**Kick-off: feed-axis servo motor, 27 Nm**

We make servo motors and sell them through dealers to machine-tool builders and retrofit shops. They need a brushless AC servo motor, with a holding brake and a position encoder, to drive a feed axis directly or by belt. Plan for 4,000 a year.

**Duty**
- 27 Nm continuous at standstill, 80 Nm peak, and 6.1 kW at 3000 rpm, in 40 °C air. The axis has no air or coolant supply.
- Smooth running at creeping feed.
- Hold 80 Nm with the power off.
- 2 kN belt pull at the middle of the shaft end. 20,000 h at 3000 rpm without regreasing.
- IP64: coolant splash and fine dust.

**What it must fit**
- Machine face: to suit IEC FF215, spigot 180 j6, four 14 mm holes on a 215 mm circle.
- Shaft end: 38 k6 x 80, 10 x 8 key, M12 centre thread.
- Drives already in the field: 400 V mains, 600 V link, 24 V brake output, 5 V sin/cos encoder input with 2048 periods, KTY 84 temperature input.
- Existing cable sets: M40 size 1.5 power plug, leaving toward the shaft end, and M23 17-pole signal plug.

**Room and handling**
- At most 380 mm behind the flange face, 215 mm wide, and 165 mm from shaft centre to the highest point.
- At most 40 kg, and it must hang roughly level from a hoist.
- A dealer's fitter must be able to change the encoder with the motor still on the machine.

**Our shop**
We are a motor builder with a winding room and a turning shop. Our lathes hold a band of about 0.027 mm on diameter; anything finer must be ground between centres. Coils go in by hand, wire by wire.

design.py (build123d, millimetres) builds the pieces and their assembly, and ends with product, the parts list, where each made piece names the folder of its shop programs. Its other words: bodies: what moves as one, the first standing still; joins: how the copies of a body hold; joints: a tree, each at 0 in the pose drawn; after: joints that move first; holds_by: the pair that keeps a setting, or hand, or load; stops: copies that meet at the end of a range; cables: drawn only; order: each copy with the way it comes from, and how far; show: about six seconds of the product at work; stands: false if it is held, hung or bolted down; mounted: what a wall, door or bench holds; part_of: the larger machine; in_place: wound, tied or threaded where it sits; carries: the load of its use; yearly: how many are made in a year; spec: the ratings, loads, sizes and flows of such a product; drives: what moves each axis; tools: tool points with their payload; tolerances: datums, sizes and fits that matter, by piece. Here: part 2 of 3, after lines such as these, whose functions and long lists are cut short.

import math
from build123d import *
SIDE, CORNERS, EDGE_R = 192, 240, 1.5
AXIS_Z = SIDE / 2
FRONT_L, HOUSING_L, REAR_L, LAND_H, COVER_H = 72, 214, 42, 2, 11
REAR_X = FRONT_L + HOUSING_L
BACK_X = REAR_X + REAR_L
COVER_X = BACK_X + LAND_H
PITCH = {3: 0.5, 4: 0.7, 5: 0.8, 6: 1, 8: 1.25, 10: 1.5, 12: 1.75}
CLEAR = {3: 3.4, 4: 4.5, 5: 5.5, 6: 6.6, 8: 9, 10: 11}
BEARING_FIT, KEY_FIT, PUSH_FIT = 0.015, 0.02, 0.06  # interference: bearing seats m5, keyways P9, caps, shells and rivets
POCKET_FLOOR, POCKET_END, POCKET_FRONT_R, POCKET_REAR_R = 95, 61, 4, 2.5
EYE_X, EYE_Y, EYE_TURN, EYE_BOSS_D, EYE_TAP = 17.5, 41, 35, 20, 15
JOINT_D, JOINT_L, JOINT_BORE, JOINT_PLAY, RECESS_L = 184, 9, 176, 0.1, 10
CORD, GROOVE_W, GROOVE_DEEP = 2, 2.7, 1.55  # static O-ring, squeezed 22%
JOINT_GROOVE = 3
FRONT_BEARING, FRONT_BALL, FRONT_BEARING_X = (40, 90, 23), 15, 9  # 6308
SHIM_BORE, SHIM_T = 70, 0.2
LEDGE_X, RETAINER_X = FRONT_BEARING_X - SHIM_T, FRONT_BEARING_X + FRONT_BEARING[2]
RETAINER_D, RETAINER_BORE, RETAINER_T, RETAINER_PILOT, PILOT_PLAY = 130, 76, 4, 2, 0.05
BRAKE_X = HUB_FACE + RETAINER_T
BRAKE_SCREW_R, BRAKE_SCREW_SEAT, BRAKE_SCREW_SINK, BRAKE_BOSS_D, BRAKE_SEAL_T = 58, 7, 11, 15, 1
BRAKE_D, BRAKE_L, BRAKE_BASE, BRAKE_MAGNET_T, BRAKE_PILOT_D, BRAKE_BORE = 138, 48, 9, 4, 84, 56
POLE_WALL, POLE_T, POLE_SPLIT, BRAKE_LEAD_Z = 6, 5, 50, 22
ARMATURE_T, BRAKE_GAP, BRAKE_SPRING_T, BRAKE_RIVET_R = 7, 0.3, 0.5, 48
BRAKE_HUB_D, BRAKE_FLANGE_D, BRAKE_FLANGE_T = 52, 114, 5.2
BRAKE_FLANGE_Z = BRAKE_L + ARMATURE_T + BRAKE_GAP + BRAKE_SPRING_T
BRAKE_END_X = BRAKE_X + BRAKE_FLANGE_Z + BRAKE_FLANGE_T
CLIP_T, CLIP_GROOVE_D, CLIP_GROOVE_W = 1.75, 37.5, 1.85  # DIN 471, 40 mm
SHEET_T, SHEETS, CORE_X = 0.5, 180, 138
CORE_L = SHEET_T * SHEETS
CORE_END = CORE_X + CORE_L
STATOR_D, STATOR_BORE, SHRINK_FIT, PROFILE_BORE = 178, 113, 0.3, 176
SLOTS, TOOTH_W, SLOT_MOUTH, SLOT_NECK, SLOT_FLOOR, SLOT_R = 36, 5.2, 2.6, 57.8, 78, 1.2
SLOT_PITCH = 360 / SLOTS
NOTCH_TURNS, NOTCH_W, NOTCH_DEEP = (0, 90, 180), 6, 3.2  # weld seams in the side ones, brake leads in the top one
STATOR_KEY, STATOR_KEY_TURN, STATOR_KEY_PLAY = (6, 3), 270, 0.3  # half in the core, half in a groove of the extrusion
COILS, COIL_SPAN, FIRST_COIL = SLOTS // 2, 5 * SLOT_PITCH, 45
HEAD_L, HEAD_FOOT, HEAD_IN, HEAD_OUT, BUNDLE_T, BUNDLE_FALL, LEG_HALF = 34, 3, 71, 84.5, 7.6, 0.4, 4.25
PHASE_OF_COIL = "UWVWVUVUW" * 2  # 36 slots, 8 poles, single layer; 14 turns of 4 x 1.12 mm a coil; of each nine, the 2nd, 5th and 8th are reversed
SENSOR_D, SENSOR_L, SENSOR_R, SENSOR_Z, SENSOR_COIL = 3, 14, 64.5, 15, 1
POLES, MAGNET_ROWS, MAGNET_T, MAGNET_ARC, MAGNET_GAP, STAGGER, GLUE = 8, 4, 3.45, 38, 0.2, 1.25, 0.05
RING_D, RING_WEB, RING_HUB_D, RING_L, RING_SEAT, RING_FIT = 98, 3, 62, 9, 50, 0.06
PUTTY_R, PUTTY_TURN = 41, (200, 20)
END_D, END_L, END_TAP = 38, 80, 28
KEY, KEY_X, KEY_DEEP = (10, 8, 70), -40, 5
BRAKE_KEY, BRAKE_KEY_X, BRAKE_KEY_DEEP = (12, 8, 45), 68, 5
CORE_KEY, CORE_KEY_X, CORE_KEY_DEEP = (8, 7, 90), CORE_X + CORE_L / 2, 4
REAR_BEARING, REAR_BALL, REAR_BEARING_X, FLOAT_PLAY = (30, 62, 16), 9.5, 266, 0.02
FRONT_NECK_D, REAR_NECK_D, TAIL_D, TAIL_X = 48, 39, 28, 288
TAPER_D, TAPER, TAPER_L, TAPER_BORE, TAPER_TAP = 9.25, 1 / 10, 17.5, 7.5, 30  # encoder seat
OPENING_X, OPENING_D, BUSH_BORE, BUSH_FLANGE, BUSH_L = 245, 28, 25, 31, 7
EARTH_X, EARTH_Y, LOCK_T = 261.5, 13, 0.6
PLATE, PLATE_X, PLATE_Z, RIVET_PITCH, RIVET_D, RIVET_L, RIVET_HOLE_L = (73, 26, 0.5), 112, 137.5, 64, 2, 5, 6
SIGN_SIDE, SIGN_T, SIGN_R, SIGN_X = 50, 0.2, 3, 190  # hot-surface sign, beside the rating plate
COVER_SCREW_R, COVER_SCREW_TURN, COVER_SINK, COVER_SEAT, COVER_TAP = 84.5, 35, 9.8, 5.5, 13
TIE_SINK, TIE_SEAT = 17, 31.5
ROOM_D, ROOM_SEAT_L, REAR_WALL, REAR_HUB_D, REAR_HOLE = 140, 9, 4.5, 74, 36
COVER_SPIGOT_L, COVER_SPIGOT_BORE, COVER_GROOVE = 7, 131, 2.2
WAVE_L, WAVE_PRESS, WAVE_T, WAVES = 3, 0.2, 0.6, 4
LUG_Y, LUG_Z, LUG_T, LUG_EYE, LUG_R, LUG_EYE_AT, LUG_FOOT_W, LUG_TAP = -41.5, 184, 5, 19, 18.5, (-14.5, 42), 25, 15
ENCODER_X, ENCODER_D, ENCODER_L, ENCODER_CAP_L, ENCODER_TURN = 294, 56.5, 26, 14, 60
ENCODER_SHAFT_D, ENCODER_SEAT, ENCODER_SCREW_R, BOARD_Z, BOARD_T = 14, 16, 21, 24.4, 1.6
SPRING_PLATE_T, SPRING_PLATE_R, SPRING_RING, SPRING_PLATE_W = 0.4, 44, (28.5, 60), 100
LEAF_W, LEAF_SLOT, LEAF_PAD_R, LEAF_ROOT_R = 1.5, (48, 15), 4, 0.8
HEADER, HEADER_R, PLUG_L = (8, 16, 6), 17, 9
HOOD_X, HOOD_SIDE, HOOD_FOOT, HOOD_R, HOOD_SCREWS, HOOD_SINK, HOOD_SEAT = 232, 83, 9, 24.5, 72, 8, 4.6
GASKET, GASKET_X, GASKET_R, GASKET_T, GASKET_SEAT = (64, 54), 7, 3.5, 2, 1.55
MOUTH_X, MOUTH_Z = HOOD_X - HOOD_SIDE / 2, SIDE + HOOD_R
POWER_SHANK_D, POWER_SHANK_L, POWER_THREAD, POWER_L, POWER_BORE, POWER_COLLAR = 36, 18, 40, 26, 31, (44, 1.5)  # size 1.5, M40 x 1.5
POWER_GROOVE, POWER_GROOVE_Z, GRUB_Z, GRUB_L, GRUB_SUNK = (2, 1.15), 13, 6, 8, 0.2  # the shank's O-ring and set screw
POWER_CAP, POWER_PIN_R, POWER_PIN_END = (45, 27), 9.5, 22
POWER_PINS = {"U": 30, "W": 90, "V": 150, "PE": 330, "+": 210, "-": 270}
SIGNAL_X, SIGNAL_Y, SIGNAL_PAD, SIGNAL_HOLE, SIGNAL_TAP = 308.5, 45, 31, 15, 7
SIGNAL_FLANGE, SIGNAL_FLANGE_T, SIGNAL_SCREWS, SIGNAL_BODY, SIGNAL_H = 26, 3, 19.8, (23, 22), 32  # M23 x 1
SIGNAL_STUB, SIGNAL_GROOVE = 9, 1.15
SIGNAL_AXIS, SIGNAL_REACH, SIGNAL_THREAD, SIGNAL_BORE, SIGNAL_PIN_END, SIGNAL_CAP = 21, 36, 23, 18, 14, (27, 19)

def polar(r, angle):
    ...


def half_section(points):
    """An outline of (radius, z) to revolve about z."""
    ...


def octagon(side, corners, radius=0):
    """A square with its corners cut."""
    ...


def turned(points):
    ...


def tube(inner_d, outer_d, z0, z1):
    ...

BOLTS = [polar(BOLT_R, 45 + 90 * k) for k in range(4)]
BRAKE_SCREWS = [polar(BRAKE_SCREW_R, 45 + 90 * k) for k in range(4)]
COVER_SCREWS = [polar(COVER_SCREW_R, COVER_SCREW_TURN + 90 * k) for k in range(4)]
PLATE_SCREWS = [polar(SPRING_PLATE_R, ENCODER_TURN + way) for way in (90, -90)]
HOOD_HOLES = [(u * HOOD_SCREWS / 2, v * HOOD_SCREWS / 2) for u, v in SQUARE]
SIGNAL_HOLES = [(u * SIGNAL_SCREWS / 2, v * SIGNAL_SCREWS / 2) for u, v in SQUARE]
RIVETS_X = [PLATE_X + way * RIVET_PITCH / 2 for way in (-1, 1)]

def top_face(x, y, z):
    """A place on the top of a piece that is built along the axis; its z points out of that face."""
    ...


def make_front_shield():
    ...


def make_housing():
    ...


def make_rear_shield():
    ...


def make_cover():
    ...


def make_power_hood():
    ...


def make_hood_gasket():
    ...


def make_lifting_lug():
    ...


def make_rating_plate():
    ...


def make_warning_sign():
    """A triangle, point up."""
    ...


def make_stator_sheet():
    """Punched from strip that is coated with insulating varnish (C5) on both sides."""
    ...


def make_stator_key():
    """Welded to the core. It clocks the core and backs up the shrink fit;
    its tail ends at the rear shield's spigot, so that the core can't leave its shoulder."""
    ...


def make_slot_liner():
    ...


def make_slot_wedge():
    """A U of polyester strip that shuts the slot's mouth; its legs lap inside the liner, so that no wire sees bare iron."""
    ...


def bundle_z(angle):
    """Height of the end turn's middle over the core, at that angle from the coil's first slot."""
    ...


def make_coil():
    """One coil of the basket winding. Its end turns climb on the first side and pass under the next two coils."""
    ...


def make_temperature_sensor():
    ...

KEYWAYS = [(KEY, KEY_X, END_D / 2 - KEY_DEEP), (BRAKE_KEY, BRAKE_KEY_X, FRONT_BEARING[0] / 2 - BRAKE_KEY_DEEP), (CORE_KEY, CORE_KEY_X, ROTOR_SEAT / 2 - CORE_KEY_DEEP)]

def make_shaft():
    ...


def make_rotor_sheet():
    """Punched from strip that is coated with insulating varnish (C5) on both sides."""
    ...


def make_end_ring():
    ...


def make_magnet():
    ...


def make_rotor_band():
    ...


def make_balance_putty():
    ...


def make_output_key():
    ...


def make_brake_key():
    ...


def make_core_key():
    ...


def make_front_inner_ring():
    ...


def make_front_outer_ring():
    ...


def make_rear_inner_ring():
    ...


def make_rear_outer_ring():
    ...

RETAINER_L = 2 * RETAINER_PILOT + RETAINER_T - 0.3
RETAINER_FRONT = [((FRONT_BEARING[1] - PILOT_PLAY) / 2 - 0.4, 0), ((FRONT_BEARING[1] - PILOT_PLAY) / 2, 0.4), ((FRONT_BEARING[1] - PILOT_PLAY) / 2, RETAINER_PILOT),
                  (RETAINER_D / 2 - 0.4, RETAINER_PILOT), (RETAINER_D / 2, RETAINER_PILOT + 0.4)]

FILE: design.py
RETAINER_REAR = [((BRAKE_PILOT_D - PILOT_PLAY) / 2 - 0.4, RETAINER_L), ((BRAKE_PILOT_D - PILOT_PLAY) / 2, RETAINER_L - 0.4), ((BRAKE_PILOT_D - PILOT_PLAY) / 2, RETAINER_PILOT + RETAINER_T),
                 (RETAINER_D / 2 - 0.4, RETAINER_PILOT + RETAINER_T), (RETAINER_D / 2, RETAINER_PILOT + RETAINER_T - 0.4)]


def make_bearing_retainer():
    """Clamps the locating bearing's outer ring and centres the brake, so that the brake's gap needs no setting."""
    with BuildPart() as retainer:
        revolve(half_section([(RETAINER_BORE / 2, 0), *RETAINER_FRONT, *RETAINER_REAR[::-1], (RETAINER_BORE / 2, RETAINER_L)]), Axis.Z)
        with Locations(BRAKE_SCREWS):
            add(tube(0, CLEAR[6], 0, RETAINER_L), mode=Mode.SUBTRACT)
    return retainer.part


def make_bearing_shim():
    """Picked from 0.1 to 0.35 so that the retainer nips the outer ring as it seats; the brake's gap then stays within 0.12 to 0.48."""
    return tube(SHIM_BORE, FRONT_BEARING[1] - 0.1, 0, SHIM_T)


def make_circlip():
    with BuildPart() as clip:
        with BuildSketch():
            with Locations((0, -1)):
                Circle(CLIP_GROOVE_D / 2 + 3.4)
            with GridLocations(8, 0, 2, 1), Locations((0, CLIP_GROOVE_D / 2 + 2.6)):
                Circle(3.2)
                Circle(1.25, mode=Mode.SUBTRACT)
            Circle(CLIP_GROOVE_D / 2, mode=Mode.SUBTRACT)
            Rectangle(2, CLIP_GROOVE_D, align=(Align.CENTER, Align.MIN), mode=Mode.SUBTRACT)
        extrude(amount=CLIP_T)
    return clip.part


def make_wave_spring():
    """Presses on the floating bearing's outer ring with 120 to 220 N."""
    outer, steps = REAR_BEARING[1] / 2 - 0.5, 8 * WAVES
    rise = WAVE_L + WAVE_PRESS - WAVE_T
    with BuildPart() as spring:
        for start in (0, steps // 2):
            rows = []
            for k in range(start, start + steps // 2 + 1):
                z = rise * (1 - math.cos(2 * math.pi * WAVES * k / steps)) / 2
                rows.append(Rot(0, 0, 360 * k / steps) * half_section([(outer - 4, z), (outer, z), (outer, z + WAVE_T), (outer - 4, z + WAVE_T)]))
            loft(rows, ruled=True)
    return spring.part


# ================================================================ brake, a bought unit
def make_brake_inner_pole():
    bore, tube_r = BRAKE_BORE / 2, BRAKE_BORE / 2 + POLE_WALL + 1
    with BuildPart() as pole:
        revolve(half_section([(bore, RETAINER_PILOT), (BRAKE_PILOT_D / 2, RETAINER_PILOT), (BRAKE_PILOT_D / 2, 0.4), (BRAKE_PILOT_D / 2 + 0.4, 0), (BRAKE_D / 2, 0), (BRAKE_D / 2, BRAKE_BASE),
                              (tube_r, BRAKE_BASE), (tube_r, BRAKE_L - POLE_T), (POLE_SPLIT - 2, BRAKE_L - POLE_T), (POLE_SPLIT - 2, BRAKE_L), (bore, BRAKE_L)]), Axis.Z)
        with Locations(BRAKE_SCREWS):
            add(tube(0, 6, 0, BRAKE_BASE), mode=Mode.SUBTRACT)
    return pole.part


def make_brake_magnet():
    return tube(2 * POLE_SPLIT, BRAKE_D - 1, BRAKE_BASE, BRAKE_BASE + BRAKE_MAGNET_T)


def make_brake_outer_pole():
    start, wall = BRAKE_BASE + BRAKE_MAGNET_T, BRAKE_D / 2 - POLE_WALL
    with BuildPart() as pole:
        revolve(half_section([(POLE_SPLIT, start), (BRAKE_D / 2, start), (BRAKE_D / 2, BRAKE_L), (POLE_SPLIT + 2, BRAKE_L), (POLE_SPLIT + 2, BRAKE_L - POLE_T),
                              (wall, BRAKE_L - POLE_T), (wall, start + 3), (POLE_SPLIT, start + 3)]), Axis.Z)
        with Locations(top_face(0, wall, BRAKE_LEAD_Z)):
            add(tube(0, 6, -1, POLE_WALL + 1), mode=Mode.SUBTRACT)
    return pole.part


def make_brake_coil():
    return tube(BRAKE_BORE + 2 * POLE_WALL + 2, BRAKE_D - 2 * POLE_WALL - 1, BRAKE_BASE + BRAKE_MAGNET_T + 3.5, BRAKE_L - POLE_T - 0.5)


def make_brake_armature():
    """Drawn closed."""
    with BuildPart() as armature:
        add(tube(BRAKE_BORE + 14, BRAKE_D, BRAKE_L, BRAKE_L + ARMATURE_T))
        with PolarLocations(BRAKE_RIVET_R, 3):
            add(tube(0, 6, BRAKE_L + ARMATURE_T, BRAKE_FLANGE_Z + 3))
    return armature.part


def make_brake_spring():
    with BuildPart() as spring:
        add(tube(2 * BRAKE_RIVET_R - 16, 2 * BRAKE_RIVET_R + 16, BRAKE_FLANGE_Z - BRAKE_SPRING_T, BRAKE_FLANGE_Z))
        with PolarLocations(BRAKE_RIVET_R, 3):
            add(tube(0, 6.06, BRAKE_L, BRAKE_FLANGE_Z), mode=Mode.SUBTRACT)
    return spring.part


def make_brake_hub():
    start, end, bore = RETAINER_X - BRAKE_X, BRAKE_END_X - BRAKE_X, FRONT_BEARING[0] / 2
    with BuildPart() as hub:
        revolve(half_section([(bore, start), (BRAKE_HUB_D / 2, start), (BRAKE_HUB_D / 2, BRAKE_FLANGE_Z, 2), (BRAKE_FLANGE_D / 2, BRAKE_FLANGE_Z),
                              (BRAKE_FLANGE_D / 2, end), (bore + 1, end), (bore, end - 1)]), Axis.Z)
        with BuildSketch(Plane.XY.offset(start)):
            Rectangle(BRAKE_KEY[0], bore - BRAKE_KEY_DEEP + BRAKE_KEY[1] + 0.3, align=(Align.CENTER, Align.MIN))
        extrude(amount=end - start, mode=Mode.SUBTRACT)
        with PolarLocations(BRAKE_RIVET_R, 3):
            add(tube(0, 6.06, BRAKE_FLANGE_Z, end), mode=Mode.SUBTRACT)
    return hub.part


# ================================================================ encoder, a bought unit on a spring plate
def make_encoder_body():
    r = ENCODER_D / 2
    with BuildPart() as body:
        revolve(half_section([(ENCODER_SHAFT_D / 2 + 0.03, 0), (r - 0.5, 0), (r, 0.5), (r, ENCODER_L - 4), (r - 1.2, ENCODER_L - 4), (r - 1.2, BOARD_Z),
                              (r - 4, BOARD_Z), (r - 4, ENCODER_SEAT - 2), (ENCODER_SHAFT_D / 2 + 0.03, ENCODER_SEAT - 2)]), Axis.Z)
        with PolarLocations(ENCODER_SCREW_R, 2):
            add(tube(0, 3, 0, 8), mode=Mode.SUBTRACT)
    return body.part


def make_encoder_shaft():
    """Taper, journal and code disc."""
    mouth, tip, r = TAIL_X - ENCODER_X, TAIL_X - ENCODER_X - TAPER_L + 3, ENCODER_SHAFT_D / 2
    with BuildPart() as shaft:
        revolve(half_section([(2.65, tip), (TAPER_D / 2 - (mouth - tip) * TAPER / 2, tip), (TAPER_D / 2 + 2 * TAPER / 2, mouth + 2), (r, mouth + 2), (r, ENCODER_SEAT + 2),
                              (22, ENCODER_SEAT + 2), (22, ENCODER_SEAT + 3), (r, ENCODER_SEAT + 3), (r, ENCODER_SEAT + 5), (4.6, ENCODER_SEAT + 5), (4.6, ENCODER_SEAT), (2.65, ENCODER_SEAT)]), Axis.Z)
    return shaft.part


def make_encoder_board():
    """Scanning board with its chips and a 14-pin header."""
    top = BOARD_Z + BOARD_T
    with BuildPart() as board:
        add(tube(11, ENCODER_D - 3, BOARD_Z, top))
        with BuildSketch(Plane.XY.offset(top)):
            with PolarLocations(16, 3, 90, 270):
                Rectangle(8, 10)
        extrude(amount=1.5)
        with Locations((HEADER_R, 0, top)):
            Box(*HEADER, align=(Align.MAX, Align.CENTER, Align.MIN))
        with Locations((HEADER_R, 0, top + HEADER[2] / 2)):
            Box(HEADER[0] - 3, HEADER[1] - 2, HEADER[2] - 2, align=(Align.MAX, Align.CENTER, Align.CENTER), mode=Mode.SUBTRACT)
    return board.part


def make_encoder_plug():
    with BuildPart() as plug:
        Box(HEADER[0] - 3, HEADER[1] - 2 + PUSH_FIT, HEADER[2] - 2, align=(Align.MAX, Align.CENTER, Align.CENTER))
        Box(PLUG_L - 3, HEADER[1] - 1, HEADER[2] - 0.5, align=(Align.MIN, Align.CENTER, Align.CENTER))
    return plug.part


def make_encoder_cap():
    r, start = ENCODER_D / 2, ENCODER_L - 4
    bore, end = r - 1.2 - PUSH_FIT / 2, start + ENCODER_CAP_L
    with BuildPart() as cap:
        revolve(half_section([(bore, start), (r, start), (r, end, 2), (0, end), (0, end - 1.2), (bore, end - 1.2)]), Axis.Z)
        with Locations((r, 0, start)):
            Box(6, 7, 11, align=(Align.CENTER, Align.CENTER, Align.MIN), mode=Mode.SUBTRACT)
    return cap.part


def spring_plate_outline():
    """A ring on crossed pairs of leaves: the inner pair carries the encoder, the outer pair is screwed to the shield.
    Stiff against turning, it gives across the axis as the rear bearing moves in its seat, and along it as the housing grows."""
    with BuildSketch() as sketch:
        Circle(SPRING_RING[1])
        Rectangle(SPRING_PLATE_W, 3 * SPRING_RING[1], mode=Mode.INTERSECT)
        Circle(SPRING_RING[0], mode=Mode.SUBTRACT)
        with PolarLocations(SPRING_PLATE_R, 2, 90):
            Rectangle(LEAF_SLOT[1], LEAF_SLOT[0], mode=Mode.SUBTRACT)
            Rectangle(LEAF_W, LEAF_SLOT[0])
            Circle(LEAF_PAD_R)
        with PolarLocations(ENCODER_SCREW_R, 2):
            Rectangle(LEAF_W, 2 * SPRING_RING[0])
            Circle(LEAF_PAD_R - 0.5)
        fillet([v for v in sketch.vertices() if abs(v.X * v.Y) > 1], LEAF_ROOT_R)
        with PolarLocations(ENCODER_SCREW_R, 2):
            Circle(CLEAR[3] / 2, mode=Mode.SUBTRACT)
        with PolarLocations(SPRING_PLATE_R, 2, 90):
            Circle(CLEAR[4] / 2, mode=Mode.SUBTRACT)
    return sketch.sketch


def make_spring_plate():
    with BuildPart() as plate:
        extrude(spring_plate_outline(), SPRING_PLATE_T)
    return plate.part


# ================================================================ connectors, bought
def make_power_receptacle():
    """Along z into the hood; z = 0 is the hood's front face."""
    thread, shank, bore, collar = POWER_THREAD / 2, (POWER_SHANK_D + PUSH_FIT) / 2, POWER_BORE / 2, POWER_COLLAR[0] / 2
    with BuildPart() as shell:
        revolve(half_section([(bore, -POWER_L), (thread - 1, -POWER_L), (thread, 1 - POWER_L), (thread, -POWER_COLLAR[1]), (collar, -POWER_COLLAR[1]), (collar, 0),
                              (shank, 0), (shank, POWER_SHANK_L - 1), (shank - 0.5, POWER_SHANK_L), (bore, POWER_SHANK_L)]), Axis.Z)
        add(tube(POWER_SHANK_D - 2 * POWER_GROOVE[1], POWER_THREAD, POWER_GROOVE_Z, POWER_GROOVE_Z + POWER_GROOVE[0]), mode=Mode.SUBTRACT)
        with Locations(top_face(0, -HOOD_R, GRUB_Z)):  # the set screw's dimple
            add(tube(0, 4.1, 0, GRUB_SUNK + GRUB_L), mode=Mode.SUBTRACT)
        with Locations((0, bore, -POWER_L + 1)):  # coding rib
            Box(3, 3, 18, align=(Align.CENTER, Align.CENTER, Align.MIN))
    return shell.part


def power_pin_d(name):
    return 2 if name in "+-" else 3.6


def make_power_insert():
    with BuildPart() as insert:
        add(tube(0, POWER_BORE, -6, POWER_SHANK_L))
        for name, angle in POWER_PINS.items():
            with Locations(polar(POWER_PIN_R, angle)):
                add(tube(0, power_pin_d(name), -7, POWER_SHANK_L), mode=Mode.SUBTRACT)
    return insert.part


def contact_pin(d, z0, z1):
    return turned([(0, z0), (d / 2, z0, d / 3), (d / 2, z1), (0, z1)])


def make_power_pin():
    return contact_pin(power_pin_d("U"), 4 - POWER_L, POWER_PIN_END)


def make_brake_pin():
    return contact_pin(power_pin_d("+"), 6 - POWER_L, POWER_PIN_END)


def dust_cap(size, thread_d):
    """Its mouth at z = 0, closed toward +z."""
    (d, long), r = size, (thread_d - PUSH_FIT) / 2
    return turned([(r + 0.5, 0), (d / 2, 0, 0.5), (d / 2, long, 1), (0, long), (0, long - 1.5), (r, long - 1.5), (r, 1)])


def make_power_cap():
    return dust_cap(POWER_CAP, POWER_THREAD)


SIGNAL_MOUTH = Plane((0, 0, SIGNAL_AXIS), x_dir=(1, 0, 0), z_dir=(0, -1, 0)).location
SIGNAL_PINS = [polar(6.6, 90 + 360 * k / 11) for k in range(11)] + [polar(3.4, 90 + 72 * k) for k in range(5)] + [(0, 0)]
SIGNAL_NECK = SIGNAL_REACH - SIGNAL_CAP[1] + 1.5


def make_signal_base():
    """The flange on which the elbow swivels."""
    with BuildPart() as base:
        with BuildSketch():
            RectangleRounded(SIGNAL_FLANGE, SIGNAL_FLANGE, 3)
            with Locations(SIGNAL_HOLES):
                Circle(1.6, mode=Mode.SUBTRACT)
        extrude(amount=SIGNAL_FLANGE_T)
        add(turned([(0, 0), (SIGNAL_BORE / 2, 0), (SIGNAL_BORE / 2, SIGNAL_STUB - 0.5), (SIGNAL_BORE / 2 - 0.5, SIGNAL_STUB), (0, SIGNAL_STUB)]))
        add(tube(0, SIGNAL_HOLE, 0, SIGNAL_STUB), mode=Mode.SUBTRACT)
        add(tube(16.6, 20.8, 0, SIGNAL_GROOVE), mode=Mode.SUBTRACT)
    return base.part


def make_signal_elbow():
    """Stands on its base with its mouth toward -y."""
    r = SIGNAL_THREAD / 2
    with BuildPart() as elbow:
        extrude(Pos(0, 0, SIGNAL_FLANGE_T) * octagon(*SIGNAL_BODY, 0.6), SIGNAL_H - SIGNAL_FLANGE_T)
        chamfer(elbow.edges().group_by(Axis.Z)[-1], 0.4)
        with Locations(SIGNAL_MOUTH):
            add(turned([(0, 0), (r - 0.8, 0), (r - 0.8, SIGNAL_NECK - 5), (r + 1.3, SIGNAL_NECK - 4), (r + 1.3, SIGNAL_NECK - 2), (r + 0.5, SIGNAL_NECK - 2), (r + 0.5, SIGNAL_NECK - 1),
                        (r + 1.5, SIGNAL_NECK - 1), (r + 1.5, SIGNAL_NECK), (r, SIGNAL_NECK), (r, SIGNAL_REACH - 0.6), (r - 0.6, SIGNAL_REACH), (0, SIGNAL_REACH)]))
            add(tube(0, SIGNAL_BORE, -2, SIGNAL_REACH), mode=Mode.SUBTRACT)
        add(tube(0, SIGNAL_HOLE + 1, 0, SIGNAL_AXIS + 4), mode=Mode.SUBTRACT)
        add(tube(0, SIGNAL_BORE - PUSH_FIT, 0, SIGNAL_STUB + 0.5), mode=Mode.SUBTRACT)
    return elbow.part


def make_signal_insert():
    with BuildPart() as insert:
        add(tube(0, SIGNAL_BORE, SIGNAL_PIN_END, SIGNAL_REACH - 10))
        with Locations(SIGNAL_PINS):
            add(tube(0, 1, SIGNAL_PIN_END, SIGNAL_REACH), mode=Mode.SUBTRACT)
    return insert.part


def make_signal_pin():
    return contact_pin(1, -SIGNAL_REACH + 3, -SIGNAL_PIN_END)


def make_signal_cap():
    return dust_cap(SIGNAL_CAP, SIGNAL_THREAD)


TERMINAL_T, TERMINAL_L, TERMINAL_D = 0.8, 15, 4.6


def make_earth_terminal():
    """Ring terminal DIN 46234 5-2.5, its barrel toward -x"""
    with BuildPart() as terminal:
        with BuildSketch():
            Circle(5)
            Rectangle(TERMINAL_L, 3, align=(Align.MAX, Align.CENTER))
            Circle(2.65, mode=Mode.SUBTRACT)
        extrude(amount=TERMINAL_T)
        with Locations(Plane.YZ.location * Pos(0, TERMINAL_D / 2 + 0.1)):
            add(tube(0, TERMINAL_D, -TERMINAL_L, 7 - TERMINAL_L))
    return terminal.part


# ================================================================ standard parts
def cap_screw(d, long, head_d, head_h, key):
    tip = min(0.6, 0.12 * d)
    with BuildPart() as screw:
        revolve(half_section([(0, -long), (d / 2 - tip, -long), (d / 2, tip - long), (d / 2, 0), (head_d / 2, 0), (head_d / 2, head_h - d / 10), (head_d / 2 - d / 11, head_h), (0, head_h)]), Axis.Z)
        with BuildSketch(Plane.XY.offset(head_h)):
            RegularPolygon(key / 2, 6, major_radius=False)
        extrude(amount=-0.55 * head_h, mode=Mode.SUBTRACT)
    return screw.part


def pan_screw(d, long, head_d, head_h):
    tip = 0.12 * d
    with BuildPart() as screw:
        revolve(half_section([(0, -long), (d / 2 - tip, -long), (d / 2, tip - long), (d / 2, 0), (head_d / 2, 0), (head_d / 2, head_h, 0.54 * head_h), (0, head_h)]), Axis.Z)
        with BuildSketch(Plane.XY.offset(head_h)):
            Rectangle(head_d / 2, d / 5)
            Rectangle(d / 5, head_d / 2)
        extrude(amount=-0.55 * head_h, mode=Mode.SUBTRACT)
    return screw.part


def make_front_screw():
    return cap_screw(10, 30, 16, 6.5, 8)


def make_rear_screw():
    return cap_screw(10, 50, 16, 10, 8)


def make_brake_screw():
    return cap_screw(6, 40, 10, 6, 5)


def make_cover_screw():
    return cap_screw(5, 16, 8.5, 5, 4)


def make_hood_screw():
    return cap_screw(4, 12, 7, 4, 3)


def make_lug_screw():
    return cap_screw(8, 16, 13, 5, 5)


def make_earth_screw():
    return cap_screw(5, 10, 8.5, 5, 4)


def make_encoder_screw():
    return cap_screw(5, 50, 8.5, 5, 4)


def make_plate_screw():
    return cap_screw(4, 8, 7, 4, 3)


def make_set_screw():
    with BuildPart() as screw:
        revolve(half_section([(0, -GRUB_L), (1.5, -GRUB_L), (2, 0.5 - GRUB_L), (2, 0), (0, 0)]), Axis.Z)
        with BuildSketch():
            RegularPolygon(1, 6, major_radius=False)
        extrude(amount=-2.5, mode=Mode.SUBTRACT)
    return screw.part


def make_small_screw():
    return pan_screw(3, 6, 5.6, 2.4)


def make_signal_screw():
    return pan_screw(3, 8, 5.6, 2.4)


def make_brake_seal():
    return tube(6.7, 10, 0, BRAKE_SEAL_T)


def make_earth_washer():
    return tube(5.3, 10, 0, 1)


def make_earth_lock_washer():
    return tube(5.3, 10, 0, LOCK_T)


def make_lead_bush():
    """Lines the opening for the leads; the earth terminal lies over its flange and keeps it in"""
    bore, r, flange = BUSH_BORE / 2, (OPENING_D + PUSH_FIT) / 2, BUSH_FLANGE / 2
    return turned([(bore, -BUSH_L, 0.6), (r - 0.4, -BUSH_L), (r, 1 - BUSH_L), (r, 0), (flange, 0), (flange, LOCK_T), (bore, LOCK_T, 0.6)])


def make_drive_rivet():
    r = (RIVET_D + PUSH_FIT) / 2  # over its ridges
    with BuildPart() as rivet:
        revolve(half_section([(0, -RIVET_L), (r - 0.3, -RIVET_L), (r, 0.6 - RIVET_L), (r, 0), (1.9, 0), (1.9, 1.3, 1.2), (0, 1.3)]), Axis.Z)
    return rivet.part


def make_eye_bolt():
    """DIN 580 M8: collar 20, ring 36 outside and 20 inside."""
    with BuildPart() as eye:
        revolve(half_section([(0, -13), (3.4, -13), (4, -12.4), (4, 0), (10, 0), (9.6, 5, 1.5), (0, 7)]), Axis.Z)
        with Locations((0, 0, 18.5)):
            Torus(14, 4, rotation=(90, 0, 0))
    return eye.part


def o_ring(bore, cord):
    with BuildPart() as ring:
        Torus((bore + cord) / 2, cord / 2)
    return ring.part


def make_shield_o_ring():
    return o_ring(JOINT_D - 2 * CORD, CORD)


def make_cover_o_ring():
    return o_ring(ROOM_D - 2 * CORD, CORD)


def make_power_o_ring():
    return o_ring(POWER_SHANK_D - 3, 1.5)


def make_signal_o_ring():
    return o_ring(17, 1.5)


# ================================================================ assembly
def on_axis(x, turn=0, at=(0, 0), back=False):
    """Lays a piece's z along the motor's axis at x, turned about it and moved across by at; back: z toward the shaft end."""
    return Plane.YZ.offset(x).location * Pos(0, AXIS_Z) * Rot(0, 0, turn) * Pos(*at) * Rot(180 * back, 0, 0)


def spot(x, r, angle):
    """A point at radius r and that angle from +y toward +z."""
    y, z = polar(r, angle)
    return [x, y, AXIS_Z + z]


def coil_turn(k):
    return FIRST_COIL + 2 * SLOT_PITCH * k


SLOT_TURNS = [SLOT_PITCH * (k + 0.5) for k in range(SLOTS)]
MAGNET_PLACES = [(CORE_X + row * CORE_L / MAGNET_ROWS, 90 + 360 / POLES * (k + 0.5) + STAGGER * (row - (MAGNET_ROWS - 1) / 2)) for row in range(MAGNET_ROWS) for k in range(POLES)]
SIGNAL_AT = Pos(SIGNAL_X, SIGNAL_Y, SIDE)
POWER_AT = Plane.YZ.offset(MOUTH_X).location * Pos(0, MOUTH_Z)
SENSOR_AT = on_axis(CORE_END + SENSOR_Z, coil_turn(SENSOR_COIL), (SENSOR_R, 0.25 - LEG_HALF - SENSOR_D / 2))
PLUG_X = ENCODER_X + BOARD_Z + BOARD_T + HEADER[2] / 2
SIDE_FACE = Plane.XZ.offset(SIDE / 2).location

if __name__ == "__main__":
    stator_sheet, rotor_sheet, liner, wedge, coil, magnet = make_stator_sheet(), make_rotor_sheet(), make_slot_liner(), make_slot_wedge(), make_coil(), make_magnet()

    end_ring, putty, shield_o_ring, power_pin, brake_pin, signal_pin = make_end_ring(), make_balance_putty(), make_shield_o_ring(), make_power_pin(), make_brake_pin(), make_signal_pin()
    front_screw, rear_screw, brake_screw, cover_screw, hood_screw = make_front_screw(), make_rear_screw(), make_brake_screw(), make_cover_screw(), make_hood_screw()
    plate_screw, small_screw, signal_screw, rivet, brake_seal = make_plate_screw(), make_small_screw(), make_signal_screw(), make_drive_rivet(), make_brake_seal()
    assembly = Compound(children=[
        on_axis(FRONT_L) * make_housing(),  # Housing-1
        on_axis(0) * make_front_shield(),  # Front shield-1
        on_axis(REAR_X) * make_rear_shield(),  # Rear shield-1
        on_axis(COVER_X) * make_cover(),  # Cover-1
        *[on_axis(x) * shield_o_ring for x in (FRONT_L + JOINT_GROOVE + GROOVE_W / 2, REAR_X - JOINT_GROOVE - GROOVE_W / 2)],  # Shield O-ring
        on_axis(COVER_X - COVER_GROOVE - GROOVE_W / 2) * make_cover_o_ring(),  # Cover O-ring-1
        *[on_axis(POCKET_END, at=at, back=True) * front_screw for at in BOLTS],  # Front screw
        *[on_axis(REAR_X + TIE_SEAT, at=at) * rear_screw for at in BOLTS],  # Rear screw
        *[on_axis(COVER_X + COVER_SEAT, at=at) * cover_screw for at in COVER_SCREWS],  # Cover screw
        *[on_axis(CORE_X + k * SHEET_T) * stator_sheet for k in range(SHEETS)],  # Stator sheet
        on_axis(CORE_X, STATOR_KEY_TURN, (STATOR_D / 2, 0)) * make_stator_key(),  # Stator key-1
        *[on_axis(CORE_X, turn) * liner for turn in SLOT_TURNS],  # Slot liner
        *[on_axis(CORE_X, turn) * wedge for turn in SLOT_TURNS],  # Slot wedge
        *[on_axis(CORE_X, coil_turn(k)) * coil for k in range(COILS)],  # Stator coil
        SENSOR_AT * make_temperature_sensor(),  # Temperature sensor-1
        on_axis(0) * make_shaft(),  # Shaft-1
        Pos(KEY_X, 0, AXIS_Z + KEYWAYS[0][2]) * make_output_key(),  # Output key-1
        Pos(BRAKE_KEY_X, 0, AXIS_Z + KEYWAYS[1][2]) * make_brake_key(),  # Brake key-1
        Pos(CORE_KEY_X, 0, AXIS_Z + KEYWAYS[2][2]) * make_core_key(),  # Core key-1
        *[on_axis(CORE_X + k * SHEET_T, 90) * rotor_sheet for k in range(SHEETS)],  # Rotor sheet
        on_axis(CORE_X, back=True) * end_ring,  # End ring-1
        on_axis(CORE_END) * end_ring,  # End ring-2
        *[on_axis(x, turn) * magnet for x, turn in MAGNET_PLACES],  # Rotor magnet
        on_axis(CORE_X) * make_rotor_band(),  # Rotor band-1
        on_axis(CORE_X - RING_WEB, PUTTY_TURN[0], (PUTTY_R, 0), back=True) * putty,  # Balance putty-1
        on_axis(CORE_END + RING_WEB, PUTTY_TURN[1], (PUTTY_R, 0)) * putty,  # Balance putty-2
        on_axis(FRONT_BEARING_X) * make_front_inner_ring(),  # Front inner ring-1
        on_axis(FRONT_BEARING_X) * make_front_outer_ring(),  # Front outer ring-1
        on_axis(LEDGE_X) * make_bearing_shim(),  # Bearing shim-1
        on_axis(FRONT_BEARING_X - CLIP_T) * make_circlip(),  # Circlip-1
        on_axis(RETAINER_X) * make_bearing_retainer(),  # Bearing retainer-1
        on_axis(REAR_BEARING_X) * make_rear_inner_ring(),  # Rear inner ring-1
        on_axis(REAR_BEARING_X) * make_rear_outer_ring(),  # Rear outer ring-1
        on_axis(REAR_BEARING_X + REAR_BEARING[2] - WAVE_PRESS / 2) * make_wave_spring(),  # Wave spring-1
        on_axis(BRAKE_X) * make_brake_inner_pole(),  # Brake inner pole-1
        on_axis(BRAKE_X) * make_brake_magnet(),  # Brake magnet-1
        on_axis(BRAKE_X) * make_brake_outer_pole(),  # Brake outer pole-1
        on_axis(BRAKE_X) * make_brake_coil(),  # Brake coil-1
        on_axis(BRAKE_X) * make_brake_armature(),  # Brake armature-1
        on_axis(BRAKE_X) * make_brake_spring(),  # Brake spring-1
        on_axis(BRAKE_X) * make_brake_hub(),  # Brake hub-1
        *[on_axis(BRAKE_SCREW_SEAT, at=at, back=True) * brake_seal for at in BRAKE_SCREWS],  # Brake seal
        *[on_axis(BRAKE_SCREW_SEAT - BRAKE_SEAL_T, at=at, back=True) * brake_screw for at in BRAKE_SCREWS],  # Brake screw
        on_axis(ENCODER_X, ENCODER_TURN) * make_encoder_body(),  # Encoder body-1
        on_axis(ENCODER_X, ENCODER_TURN) * make_encoder_board(),  # Encoder board-1
        on_axis(ENCODER_X) * make_encoder_shaft(),  # Encoder shaft-1
        on_axis(ENCODER_X, ENCODER_TURN) * make_encoder_cap(),  # Encoder cap-1
        on_axis(PLUG_X, ENCODER_TURN, (HEADER_R, 0)) * make_encoder_plug(),  # Encoder plug-1
        on_axis(ENCODER_X + ENCODER_SEAT) * make_encoder_screw(),  # Encoder screw-1
        on_axis(ENCODER_X - SPRING_PLATE_T, ENCODER_TURN) * make_spring_plate(),  # Spring plate-1
        *[on_axis(ENCODER_X - SPRING_PLATE_T, ENCODER_TURN, (r, 0), back=True) * small_screw for r in (ENCODER_SCREW_R, -ENCODER_SCREW_R)],  # Small screw
        *[on_axis(ENCODER_X, at=at) * plate_screw for at in PLATE_SCREWS],  # Plate screw
        Pos(HOOD_X, 0, SIDE) * make_power_hood(),  # Power hood-1
        Pos(HOOD_X, 0, SIDE + (GASKET_SEAT - GASKET_T) / 2) * make_hood_gasket(),  # Hood gasket-1
        *[Pos(HOOD_X + u, v, SIDE + HOOD_SEAT) * hood_screw for u, v in HOOD_HOLES],  # Hood screw
        POWER_AT * make_power_receptacle(),  # Power receptacle-1
        POWER_AT * Pos(0, 0, POWER_GROOVE_Z + POWER_GROOVE[0] / 2) * make_power_o_ring(),  # Power O-ring-1
        Pos(MOUTH_X + GRUB_Z, 0, SIDE + GRUB_SUNK) * Rot(180, 0, 0) * make_set_screw(),  # Set screw-1
        POWER_AT * make_power_insert(),  # Power insert-1
        *[POWER_AT * Pos(*polar(POWER_PIN_R, POWER_PINS[name])) * power_pin for name in ("U", "V", "W", "PE")],  # Power pin
        *[POWER_AT * Pos(*polar(POWER_PIN_R, POWER_PINS[name])) * brake_pin for name in "+-"],  # Brake pin
        POWER_AT * Pos(0, 0, -POWER_COLLAR[1]) * Rot(180, 0, 0) * make_power_cap(),  # Power cap-1
        Pos(OPENING_X, 0, SIDE) * make_lead_bush(),  # Lead bush-1
        Pos(EARTH_X, EARTH_Y, SIDE) * make_earth_lock_washer(),  # Earth lock washer-1
        Pos(EARTH_X, EARTH_Y, SIDE + LOCK_T) * make_earth_terminal(),  # Earth terminal-1
        Pos(EARTH_X, EARTH_Y, SIDE + LOCK_T + TERMINAL_T) * make_earth_washer(),  # Earth washer-1
        Pos(EARTH_X, EARTH_Y, SIDE + LOCK_T + TERMINAL_T + 1) * make_earth_screw(),  # Earth screw-1
        SIGNAL_AT * make_signal_base(),  # Signal base-1
        SIGNAL_AT * make_signal_elbow(),  # Signal elbow-1
        SIGNAL_AT * SIGNAL_MOUTH * make_signal_insert(),  # Signal insert-1
        *[SIGNAL_AT * SIGNAL_MOUTH * Pos(*at) * Rot(180, 0, 0) * signal_pin for at in SIGNAL_PINS],  # Signal pin
        SIGNAL_AT * SIGNAL_MOUTH * Pos(0, 0, SIGNAL_NECK) * make_signal_cap(),  # Signal cap-1
        SIGNAL_AT * Pos(0, 0, SIGNAL_GROOVE / 2) * make_signal_o_ring(),  # Signal O-ring-1
        *[SIGNAL_AT * Pos(u, v, SIGNAL_FLANGE_T) * signal_screw for u, v in SIGNAL_HOLES],  # Signal screw
        Pos(EYE_X, EYE_Y, SIDE) * Rot(0, 0, EYE_TURN) * make_eye_bolt(),  # Eye bolt-1
        on_axis(BACK_X, at=(LUG_Y, LUG_Z - AXIS_Z)) * make_lifting_lug(),  # Lifting lug-1
        on_axis(BACK_X + LUG_T, at=(LUG_Y, LUG_Z - AXIS_Z)) * make_lug_screw(),  # Lug screw-1
        SIDE_FACE * Pos(PLATE_X, PLATE_Z) * make_rating_plate(),  # Rating plate-1
        *[SIDE_FACE * Pos(x, PLATE_Z, PLATE[2]) * rivet for x in RIVETS_X],  # Drive rivet
        SIDE_FACE * Pos(SIGN_X, PLATE_Z) * make_warning_sign(),  # Warning sign-1
    ])


# ================================================================ wiring
def run(d, finish, points):
    """A lead through (point, direction) pairs; all leads are on the frame."""
    return {"d": d, "finish": finish, "through": [["frame", list(point), list(Vector(way).normalized())] for point, way in points]}


def pin_end(name):
    y, z = polar(POWER_PIN_R, POWER_PINS[name])
    return MOUTH_X + POWER_PIN_END, y, MOUTH_Z + z


def round_way(angle):
    return 0, *polar(1, angle + 90)


def phase_lead(name, coil, y, finish):
    """From its pin down through the opening onto the end turn of the phase's first coil."""
    angle = math.degrees(math.acos(y / HEAD_OUT))
    end = spot(CORE_END + bundle_z(angle - coil_turn(coil)), HEAD_OUT, angle)
    start = pin_end(name)
    bend = min(end[0] - start[0], start[2] - SIDE - 2)
    return run(3.2, finish, [(start, (1, 0, 0)), ((end[0], y, start[2] - bend), (0, 0, -1)), (end, (0, 0, -1))])


def coil_link(first, second, r, finish):
    """The coil's four wires in a sleeve over the rear winding head, from the top of one coil to the top of another."""
    a, b = coil_turn(first), coil_turn(second)
    steps = round((b - a) / 20)
    points = [(spot(CORE_END + HEAD_L - 0.5, r, a - 1), Vector(round_way(a)) + Vector(0.5, 0, 0))]
    points += [(spot(CORE_END + HEAD_L + 2.5, r, a + (b - a) * k / steps), round_way(a + (b - a) * k / steps)) for k in range(1, steps)]
    return run(3.6, finish, points + [(spot(CORE_END + HEAD_L - 0.2, r, b - 4), Vector(round_way(b)) - Vector(0.4, 0, 0))])


def brake_lead(name, y, finish):
    """From the coil through the outer pole, along the stator's top notch, and up through the opening to its pin."""
    notch, end = AXIS_Z + STATOR_D / 2 - NOTCH_DEEP + 1.1, pin_end(name)
    return run(1.6, finish, [((BRAKE_X + BRAKE_LEAD_Z, y, AXIS_Z + BRAKE_D / 2 - POLE_WALL - 0.5), (0, 0, 1)), ((BRAKE_X + BRAKE_LEAD_Z, y, AXIS_Z + BRAKE_D / 2 + 2), (0, 0, 1)),
                             ((FRONT_L, y, notch - 4), (1, 0, 0.1)), ((CORE_X - HEAD_L - 4, y, notch), (1, 0, 0)), ((CORE_X, y, notch), (1, 0, 0)), ((CORE_END + 1, y, notch), (1, 0, 0)),
                             ((CORE_END + 10, y, SIDE + 1), (0, 0, 1)), ((CORE_END - 2, end[1] / 2 + y / 2, end[2] - 1), (-1, end[1] / 30, 0.2)), (end, (-1, 0, 0))])


def signal_pin_end(k):
    u, v = SIGNAL_PINS[k]
    return SIGNAL_X + u, SIGNAL_Y - SIGNAL_PIN_END, SIDE + SIGNAL_AXIS + v


def sensor_lead(pin, side):
    """From the sensor through the rear shield's ring pocket and up into the elbow."""
    start, end = (SENSOR_AT * Pos(0, -0.55 * side, SENSOR_L)).position, signal_pin_end(pin)
    y = SIGNAL_Y - 2 + side
    return run(1, "white silicone", [(start, (1, 0, 0)), ((CORE_END + HEAD_L + 5, start.Y, start.Z), (1, 0, 0)), ((REAR_X + 4, y, AXIS_Z + 68), (1, 0, 0)), ((SIGNAL_X - 12, y, AXIS_Z + 68), (1, 0, 0)),
                                     ((SIGNAL_X - 5, y, AXIS_Z + 76), (0, 0, 1)), ((SIGNAL_X - 5, y, SIDE + 10), (0, 0, 1)), (end, (0, -1, 0))])


FIRST_OF_PHASE = {"U": 0, "W": 1, "V": 2}
PHASE_COLOUR = {"U": "black silicone", "V": "blue silicone", "W": "brown silicone"}
LINK_R, HARNESS_BEND = {"U": 73.5, "W": 77.5, "V": 81.5}, 15
PHASE_COILS = {name: [k for k in range(COILS) if PHASE_OF_COIL[k] == name] for name in "UVW"}


# ================================================================ product
def copies(name, count):
    return [f"{name}-{k + 1}" for k in range(count)]


def made(folder, material, finish, **more):
    return {"folder": folder, "material": material, "finish": finish, **more}


def bought(name, material, finish, grams, **more):
    return {"bought": name, "material": material, "finish": finish, "grams": grams, **more}


def thread(d, start, end, male=False):
    return {"male": male, "d": d, "pitch": PITCH[d], "from": list(start), "to": list(end)}


def put(names, way, travel):
    return {"put": [names] if isinstance(names, str) else names, "from": list(way), "travel": travel}


PAINT = "#474c52 paint"  # anthracite, RAL 7016
FRONT, REAR, UP, DOWN = (-1, 0, 0), (1, 0, 0), (0, 0, 1), (0, 0, -1)
BRAKE = "permanent-magnet holding brake, guaranteed minimum 80 Nm hot and worn, 24 V 31 W"
ENCODER = "optical sin/cos encoder ERN 1387, 2048 periods, 5 V"
POWER = "power receptacle M40 size 1.5, 6 poles, 630 V 70 A"
SIGNAL = "angled signal receptacle M23, 17 poles"
BRAKE_FIXED = ["Brake inner pole-1", "Brake magnet-1", "Brake outer pole-1", "Brake coil-1"]
STATOR_SHEETS, ROTOR_SHEETS, MAGNETS = copies("Stator sheet", SHEETS), copies("Rotor sheet", SHEETS), copies("Rotor magnet", POLES * MAGNET_ROWS)

product = {
    "name": "Brushless AC servo motor, 27 Nm, with holding brake and encoder",
    "yearly": 4000,
    "pieces": {
        "Housing": made("housing", "aluminium 6063-T6", PAINT),
        "Front shield": made("front_shield", "aluminium A356", PAINT),
        "Rear shield": made("rear_shield", "aluminium A356", PAINT),
        "Cover": made("cover", "aluminium A380", PAINT),
        "Power hood": made("power_hood", "aluminium A380", PAINT),
        "Hood gasket": made("hood_gasket", "rubber FKM", "black rubber"),
        "Lifting lug": made("lifting_lug", "structural steel S355", PAINT),
        "Rating plate": made("rating_plate", "stainless steel 304", "stainless steel"),
        "Shaft": made("shaft", "steel C45", "steel"),
        "Stator sheet": made("stator_sheet", "electrical steel M400-50A", "steel"),
        "Rotor sheet": made("rotor_sheet", "electrical steel M400-50A", "steel"),
        "Stator key": made("stator_key", "mild steel S235", "steel"),
        "Slot liner": made("slot_liner", "PET", "#f1ead6 plastic"),  # class F needs the film faced with aramid paper
        "Slot wedge": made("slot_wedge", "PET", "#f1ead6 plastic"),  # class F needs the strip faced with aramid paper
        "End ring": made("end_ring", "free-cutting steel 11SMnPb30", "steel"),
        "Bearing retainer": made("bearing_retainer", "free-cutting steel 11SMnPb30", "steel"),
        "Spring plate": made("spring_plate", "stainless spring steel 301", "stainless steel", flexible=True),
        "Stator coil": bought("enamelled copper winding wire 1.12 mm, class F, 4 in hand, 14 turns", "copper", "copper", 210),
        "Temperature sensor": bought("temperature sensor KTY 84-130, sleeved", "silicone", "white plastic", 1),
        "Rotor magnet": bought("NdFeB arc magnet N33UH, 3.45 x 22.3, 38 degrees", "sintered steel", "nickel", 21),
        "Rotor band": bought("aramid banding tape with epoxy, 0.4 thick", "fabric", "#d9c27a plastic", 17),
        "Balance putty": bought("epoxy balancing putty", "resin", "#3d7a4a plastic", 1),
        "Output key": bought("parallel key DIN 6885 A 10x8x70", "steel C45", "steel", 42),
        "Brake key": bought("parallel key DIN 6885 A 12x8x45", "steel C45", "steel", 32),
        "Core key": bought("parallel key DIN 6885 A 8x7x90", "steel C45", "steel", 39),
        "Front inner ring": bought("ball bearing 6308-2RS C3, 40 x 90 x 23, FKM seals, grease for 150 C", "bearing steel 100Cr6", "steel", 190),
        "Front outer ring": bought("ball bearing 6308-2RS C3, 40 x 90 x 23, FKM seals, grease for 150 C", "bearing steel 100Cr6", "steel", 440),
        "Rear inner ring": bought("ball bearing 6206-2RS C3, 30 x 62 x 16, FKM seals, grease for 150 C", "bearing steel 100Cr6", "steel", 60),
        "Rear outer ring": bought("ball bearing 6206-2RS C3, 30 x 62 x 16, FKM seals, grease for 150 C", "bearing steel 100Cr6", "steel", 140),
        "Bearing shim": bought("shim ring DIN 988 70x90x0.2", "steel DC01", "steel", 4),
        "Circlip": bought("circlip DIN 471 40x1.75", "spring steel", "blackened steel", 6, flexible=True),
        "Wave spring": bought("wave spring washer 61 x 53 x 0.6, free height 4.5, for a 62 mm bearing", "spring steel", "blackened steel", 3, flexible=True),
        "Brake inner pole": bought(BRAKE, "mild steel S235", "zinc steel", 1200, threads=[thread(6, (u, v, 0), (u, v, BRAKE_BASE)) for u, v in BRAKE_SCREWS]),
        "Brake magnet": bought(BRAKE, "sintered steel", "nickel", 150),
        "Brake outer pole": bought(BRAKE, "mild steel S235", "zinc steel", 800),
        "Brake coil": bought(BRAKE, "copper", "copper", 550),
        "Brake armature": bought(BRAKE, "mild steel S235", "blackened steel", 600),
        "Brake spring": bought(BRAKE, "spring steel", "blackened steel", 18, flexible=True),
        "Brake hub": bought(BRAKE, "steel C45", "steel", 700),
        "Encoder body": bought(ENCODER, "aluminium 6061-T6", "aluminium", 150, threads=[thread(3, (r, 0, 0), (r, 0, 8)) for r in (ENCODER_SCREW_R, -ENCODER_SCREW_R)]),
        "Encoder board": bought(ENCODER, "FR4", "#1d6b3a plastic", 12),
        "Encoder shaft": bought(ENCODER, "stainless steel 304", "steel", 35),
        "Encoder cap": bought("push-on cable cover of the ERN 1387", "PA6-GF30", "black plastic", 7),
        "Encoder plug": bought("keyed board plug, 14 poles, of the encoder harness", "PA6-GF30", "white plastic", 2),
        "Power receptacle": bought(POWER, "zinc", "nickel", 120),
        "Power insert": bought(POWER, "PA6-GF30", "#d9701e plastic", 22),
        "Power pin": bought(POWER, "brass C360", "gold", 4),
        "Brake pin": bought(POWER, "brass C360", "gold", 1),
        "Power cap": bought("push-on protective cap for M40", "LDPE", PAINT, 10),
        "Signal base": bought("swivel flange 26 x 26 for an M23 angled receptacle", "zinc", PAINT, 12),
        "Signal elbow": bought(SIGNAL, "zinc", PAINT, 65),
        "Signal insert": bought(SIGNAL, "PA6-GF30", "#3d7a4a plastic", 4),
        "Signal pin": bought(SIGNAL, "brass C360", "gold", 0.13),
        "Signal cap": bought("push-on protective cap for M23", "LDPE", PAINT, 3),
        "Earth terminal": bought("ring terminal DIN 46234 5-2.5", "copper", "tin", 2),
        "Lead bush": bought("flanged insulating bush 25 x 28 x 7", "PA6-GF30", "white plastic", 1.2),
        "Earth lock washer": bought("serrated lock washer DIN 6798 A 5.3", "spring steel", "zinc steel", 0.3),
        "Earth washer": {"bought": "ISO7089 M5"},
        "Earth screw": {"bought": "ISO4762 M5x10"},
        "Shield O-ring": {"bought": "ORING 180x2", "material": "rubber FKM"},
        "Cover O-ring": {"bought": "ORING 136x2", "material": "rubber FKM"},
        "Power O-ring": {"bought": "ORING 33x1.5", "material": "rubber FKM"},
        "Set screw": {"bought": "ISO4026 M4x8"},
        "Signal O-ring": {"bought": "ORING 17x1.5", "material": "rubber FKM"},
        "Front screw": bought("low-head socket screw DIN 6912 M10x30, 8.8", "bolt steel 23MnB4", PAINT, 25, threads=[thread(10, (0, 0, 0), (0, 0, -30), True)]),
        "Rear screw": {"bought": "ISO4762 M10x50", "finish": PAINT},
        "Brake seal": bought("bonded seal 6.7 x 10 x 1, steel with an FKM lip", "steel DC01", "zinc steel", 0.3),
        "Brake screw": {"bought": "ISO4762 M6x40"},
        "Cover screw": {"bought": "ISO4762 M5x16", "finish": PAINT},
        "Hood screw": {"bought": "ISO4762 M4x12", "finish": PAINT},
        "Signal screw": {"bought": "ISO7045 M3x8", "finish": PAINT},
        "Encoder screw": {"bought": "ISO4762 M5x50"},
        "Plate screw": {"bought": "ISO4762 M4x8"},
        "Small screw": {"bought": "ISO7045 M3x6"},
        "Lug screw": bought("low-head socket screw DIN 7984 M8x16, 8.8", "bolt steel 23MnB4", PAINT, 10, threads=[thread(8, (0, 0, 0), (0, 0, -16), True)]),
        "Eye bolt": bought("eye bolt DIN 580 M8", "mild steel S235", PAINT, 50, threads=[thread(8, (0, 0, 0), (0, 0, -13), True)]),
        "Drive rivet": bought("round-head grooved drive pin ISO 8746 2x5", "stainless steel 304", "stainless steel", 0.2),
        "Warning sign": bought("hot-surface sign ISO 7010 W017, 50 mm, self-adhesive polyester for 150 C", "PET", "#f2c200 plastic", 0.3),
    },
    "bodies": {
        "frame": ["Housing-1"],
        "rotor": ["Shaft-1", "Output key-1", "Brake key-1", "Core key-1", *ROTOR_SHEETS, *copies("End ring", 2), *MAGNETS, "Rotor band-1", *copies("Balance putty", 2),
                  "Front inner ring-1", "Rear inner ring-1", "Circlip-1", "Brake hub-1", "Brake spring-1", "Encoder shaft-1", "Encoder screw-1"],
        "armature": ["Brake armature-1"],
    },
    # Every screw but the earth screw, and the eye bolt, goes in with threadlocker, which isn't listed
    "joins": [
        *[[a, b, "weld"] for a, b in zip(STATOR_SHEETS, STATOR_SHEETS[1:])],  # laser seams along the side notches
        # the core is shrunk in, with the housing at 150 C
        *[[sheet, "Housing-1", "press"] for sheet in STATOR_SHEETS],
        *[["Stator key-1", sheet, "weld"] for sheet in (STATOR_SHEETS[0], STATOR_SHEETS[-1])],  # laser-welded to the edges of all the sheets
        *[[sheet, "Shaft-1", "press"] for sheet in ROTOR_SHEETS],
        # the impregnating resin bonds liners, coils, wedges and sensor, each liner to every sheet and not only to the first
        *[[liner, STATOR_SHEETS[0], "glue"] for liner in copies("Slot liner", SLOTS)],
        *[[f"Stator coil-{k + 1}", f"{piece}-{SLOT_TURNS.index((coil_turn(k) + side) % 360) + 1}", "glue"]
          for k in range(COILS) for side in (0, COIL_SPAN) for piece in ("Slot liner", "Slot wedge")],
        ["Temperature sensor-1", f"Stator coil-{SENSOR_COIL + 1}", "glue"],
        *[[name, "Shaft-1", "press"] for name in ("End ring-1", "End ring-2", "Front inner ring-1", "Rear inner ring-1", "Brake hub-1", "Output key-1", "Brake key-1", "Core key-1")],
        # each magnet is glued to all the sheets under it, and the band to all the magnets
        *[[magnet, ROTOR_SHEETS[(2 * (k // POLES) + 1) * SHEETS // (2 * MAGNET_ROWS)], "glue"] for k, magnet in enumerate(MAGNETS)],
        ["Rotor band-1", MAGNETS[0], "glue"], ["Balance putty-1", "End ring-1", "glue"], ["Balance putty-2", "End ring-2", "glue"],
        ["Power receptacle-1", "Power hood-1", "press"], ["Power cap-1", "Power receptacle-1", "press"], ["Signal cap-1", "Signal elbow-1", "press"],
        ["Signal elbow-1", "Signal base-1", "press"],  # the receptacle's own stiff swivel, with its O-ring and snap ring
        ["Lead bush-1", "Housing-1", "press"], ["Encoder cap-1", "Encoder body-1", "press"], ["Encoder plug-1", "Encoder board-1", "press"],
        *[[rivet, "Housing-1", "press"] for rivet in copies("Drive rivet", 2)],
        ["Warning sign-1", "Housing-1", "glue"],
    ],
    "joints": [
        {"name": "shaft", "type": "hinge", "on": "frame", "moves": "rotor", "at": [0, 0, AXIS_Z], "axis": [1, 0, 0], "after": {"brake": BRAKE_GAP}},
        {"name": "brake", "type": "slide", "on": "rotor", "moves": "armature", "at": [BRAKE_X + BRAKE_L, 0, AXIS_Z], "axis": [1, 0, 0], "range": [0, BRAKE_GAP],
         "holds_by": ["Brake armature-1", "Brake outer pole-1"]},
    ],
    "stops": [{"joint": "brake", "at": 0, "between": ["Brake armature-1", "Brake outer pole-1"]},
              {"joint": "brake", "at": BRAKE_GAP, "between": ["Brake armature-1", "Brake spring-1"]}],
    # 84 turns a phase give 99 V per 1000 rpm and 1.6 Nm/A: 27 Nm at 17 A (18 A with hot magnets); the 600 V link allows 4200 rpm.
    "drives": [{"joint": "shaft", "by": ["Stator coil-1", "Rotor magnet-1"], "rated": 27, "peak": 80, "speed": 3000 * 6, "brake": True}],
    "tools": [{"on": "Shaft-1", "at": [-END_L / 2, 0, AXIS_Z], "payload_kg": 200}],
    # Rails, all from the inverter in its cabinet, which also holds the fuses, the overload trip and the stop circuit (it brakes the shaft, drops the brake's 24 V, then blocks its pulses):
    #   U, V, W   600 V link, 17 A at stall, 55 A peak: power pins 1 to 3, 2.5 mm2 leads, six coils a phase in series, star point on the rear head
    #   earth     power pin 4, 2.5 mm2 lead, ring terminal on its own screw in the housing
    #   brake     24 V, 1.3 A, from the inverter's brake output with its suppressor: brake pins + and -, two 0.5 mm2 leads to the brake coil
    #   encoder   5 V, 0.13 A, with tracks A, B, C, D and R: signal pins, 14-core harness to the plug on the encoder's board
    #   sensor    2 mA from the inverter's KTY input: two signal pins, two leads to the sensor in the rear head; the inverter trips at 155 C
    "cables": [
        *[phase_lead(name, FIRST_OF_PHASE[name], y, PHASE_COLOUR[name]) for name, y in (("U", 6), ("W", 4), ("V", -5))],
        *[coil_link(a, b, LINK_R[name], PHASE_COLOUR[name]) for name in "UVW" for a, b in zip(PHASE_COILS[name], PHASE_COILS[name][1:])],
        *[coil_link(*sorted((PHASE_COILS[a][-1], PHASE_COILS[b][-1])), r, "white silicone") for a, b, r in (("U", "V", 62), ("U", "W", 66))],
        run(3.2, "#7fb22e silicone", [(pin_end("PE"), REAR), ((EARTH_X - TERMINAL_L, EARTH_Y, SIDE + LOCK_T + TERMINAL_D / 2 + 0.1), REAR)]),
        brake_lead("+", -1, "red silicone"), brake_lead("-", 1, "black silicone"),
        run(4.5, "grey silicone", [*[(Vector(signal_pin_end(16)) + (0, *polar(HARNESS_BEND, turn)) - (0, 0, HARNESS_BEND), (0, *polar(1, turn - 90))) for turn in (90, 60, 30, 0)],
                                   ((SIGNAL_X, SIGNAL_Y, AXIS_Z + 66), (0, 0, -1)),
                                   (spot(PLUG_X, ENCODER_D / 2 + 3, ENCODER_TURN), (0, *polar(-1, ENCODER_TURN))), (spot(PLUG_X, HEADER_R + PLUG_L - 3, ENCODER_TURN), (0, *polar(-1, ENCODER_TURN)))]),
        sensor_lead(2, 1), sensor_lead(3, -1),
    ],
    "order": [
        {"group": "stator", "steps": [
            {"put": STATOR_SHEETS[:1]}, *[put(sheet, REAR, 20) for sheet in STATOR_SHEETS[1:]], put("Stator key-1", DOWN, 10),
            put(copies("Slot liner", SLOTS), REAR, 100),
            {"put": copies("Stator coil", COILS), "in_place": "wound"},  # wound on a former, and drawn in wire by wire through the slots' mouths
            put(copies("Slot wedge", SLOTS), REAR, 130),
            put("Temperature sensor-1", REAR, 25)]},
        {"group": "front shield", "steps": [{"put": ["Front shield-1"]}, put("Shield O-ring-1", REAR, 15), put("Bearing shim-1", REAR, 80)]},
        {"group": "rotor", "steps": [
            {"put": ["Shaft-1"]},
            put("End ring-1", FRONT, 225), put(["Core key-1", "Brake key-1"], UP, 15),
            *[put(sheet, REAR, 155) for sheet in ROTOR_SHEETS],
            put("End ring-2", REAR, 65), *[put(MAGNETS[k:k + POLES], REAR, 110) for k in range(0, len(MAGNETS), POLES)],
            {"put": ["Rotor band-1"], "in_place": "wound"},
            put("Balance putty-1", FRONT, 15), put("Balance putty-2", REAR, 15),
            put([*BRAKE_FIXED, "Brake armature-1", "Brake spring-1", "Brake hub-1"], FRONT, 185),
            put("Bearing retainer-1", FRONT, 125), put(["Front inner ring-1", "Front outer ring-1"], FRONT, 120), put("Circlip-1", FRONT, 95),
            put(["Rear inner ring-1", "Rear outer ring-1"], REAR, 30),
            put("@front shield", FRONT, 170), put(copies("Brake seal", 4), FRONT, 15), put(copies("Brake screw", 4), FRONT, 55)]},
        {"group": "rear shield", "steps": [{"put": ["Rear shield-1"]}, put("Shield O-ring-2", FRONT, 25), put("Wave spring-1", FRONT, 25)]},
        {"group": "encoder", "steps": [{"put": ["Encoder body-1", "Encoder board-1", "Encoder shaft-1"]}, put("Spring plate-1", FRONT, 25), put(copies("Small screw", 2), FRONT, 25)]},
        {"group": "receptacle", "steps": [{"put": ["Power receptacle-1", "Power insert-1", *copies("Power pin", 4), *copies("Brake pin", 2)]}, put("Power O-ring-1", REAR, 15)]},
        {"group": "hood", "steps": [{"put": ["Power hood-1"]}, put("@receptacle", FRONT, 30), put("Set screw-1", DOWN, 12), put("Hood gasket-1", DOWN, 10)]},
        {"group": "signal base", "steps": [{"put": ["Signal base-1"]}, put("Signal O-ring-1", DOWN, 10)]},
        {"group": "cover", "steps": [{"put": ["Cover-1"]}, put("Cover O-ring-1", FRONT, 15)]},
        {"put": ["Housing-1"]},
        put("@stator", REAR, 190),
        put("@rotor", FRONT, 225),
        *[{"put": [f"Front screw-{k + 1}"], "path": [[-32, 0, 0], [0, u / 4, v / 4]]} for k, (u, v) in enumerate(BOLTS)],  # the driver goes through the flange holes
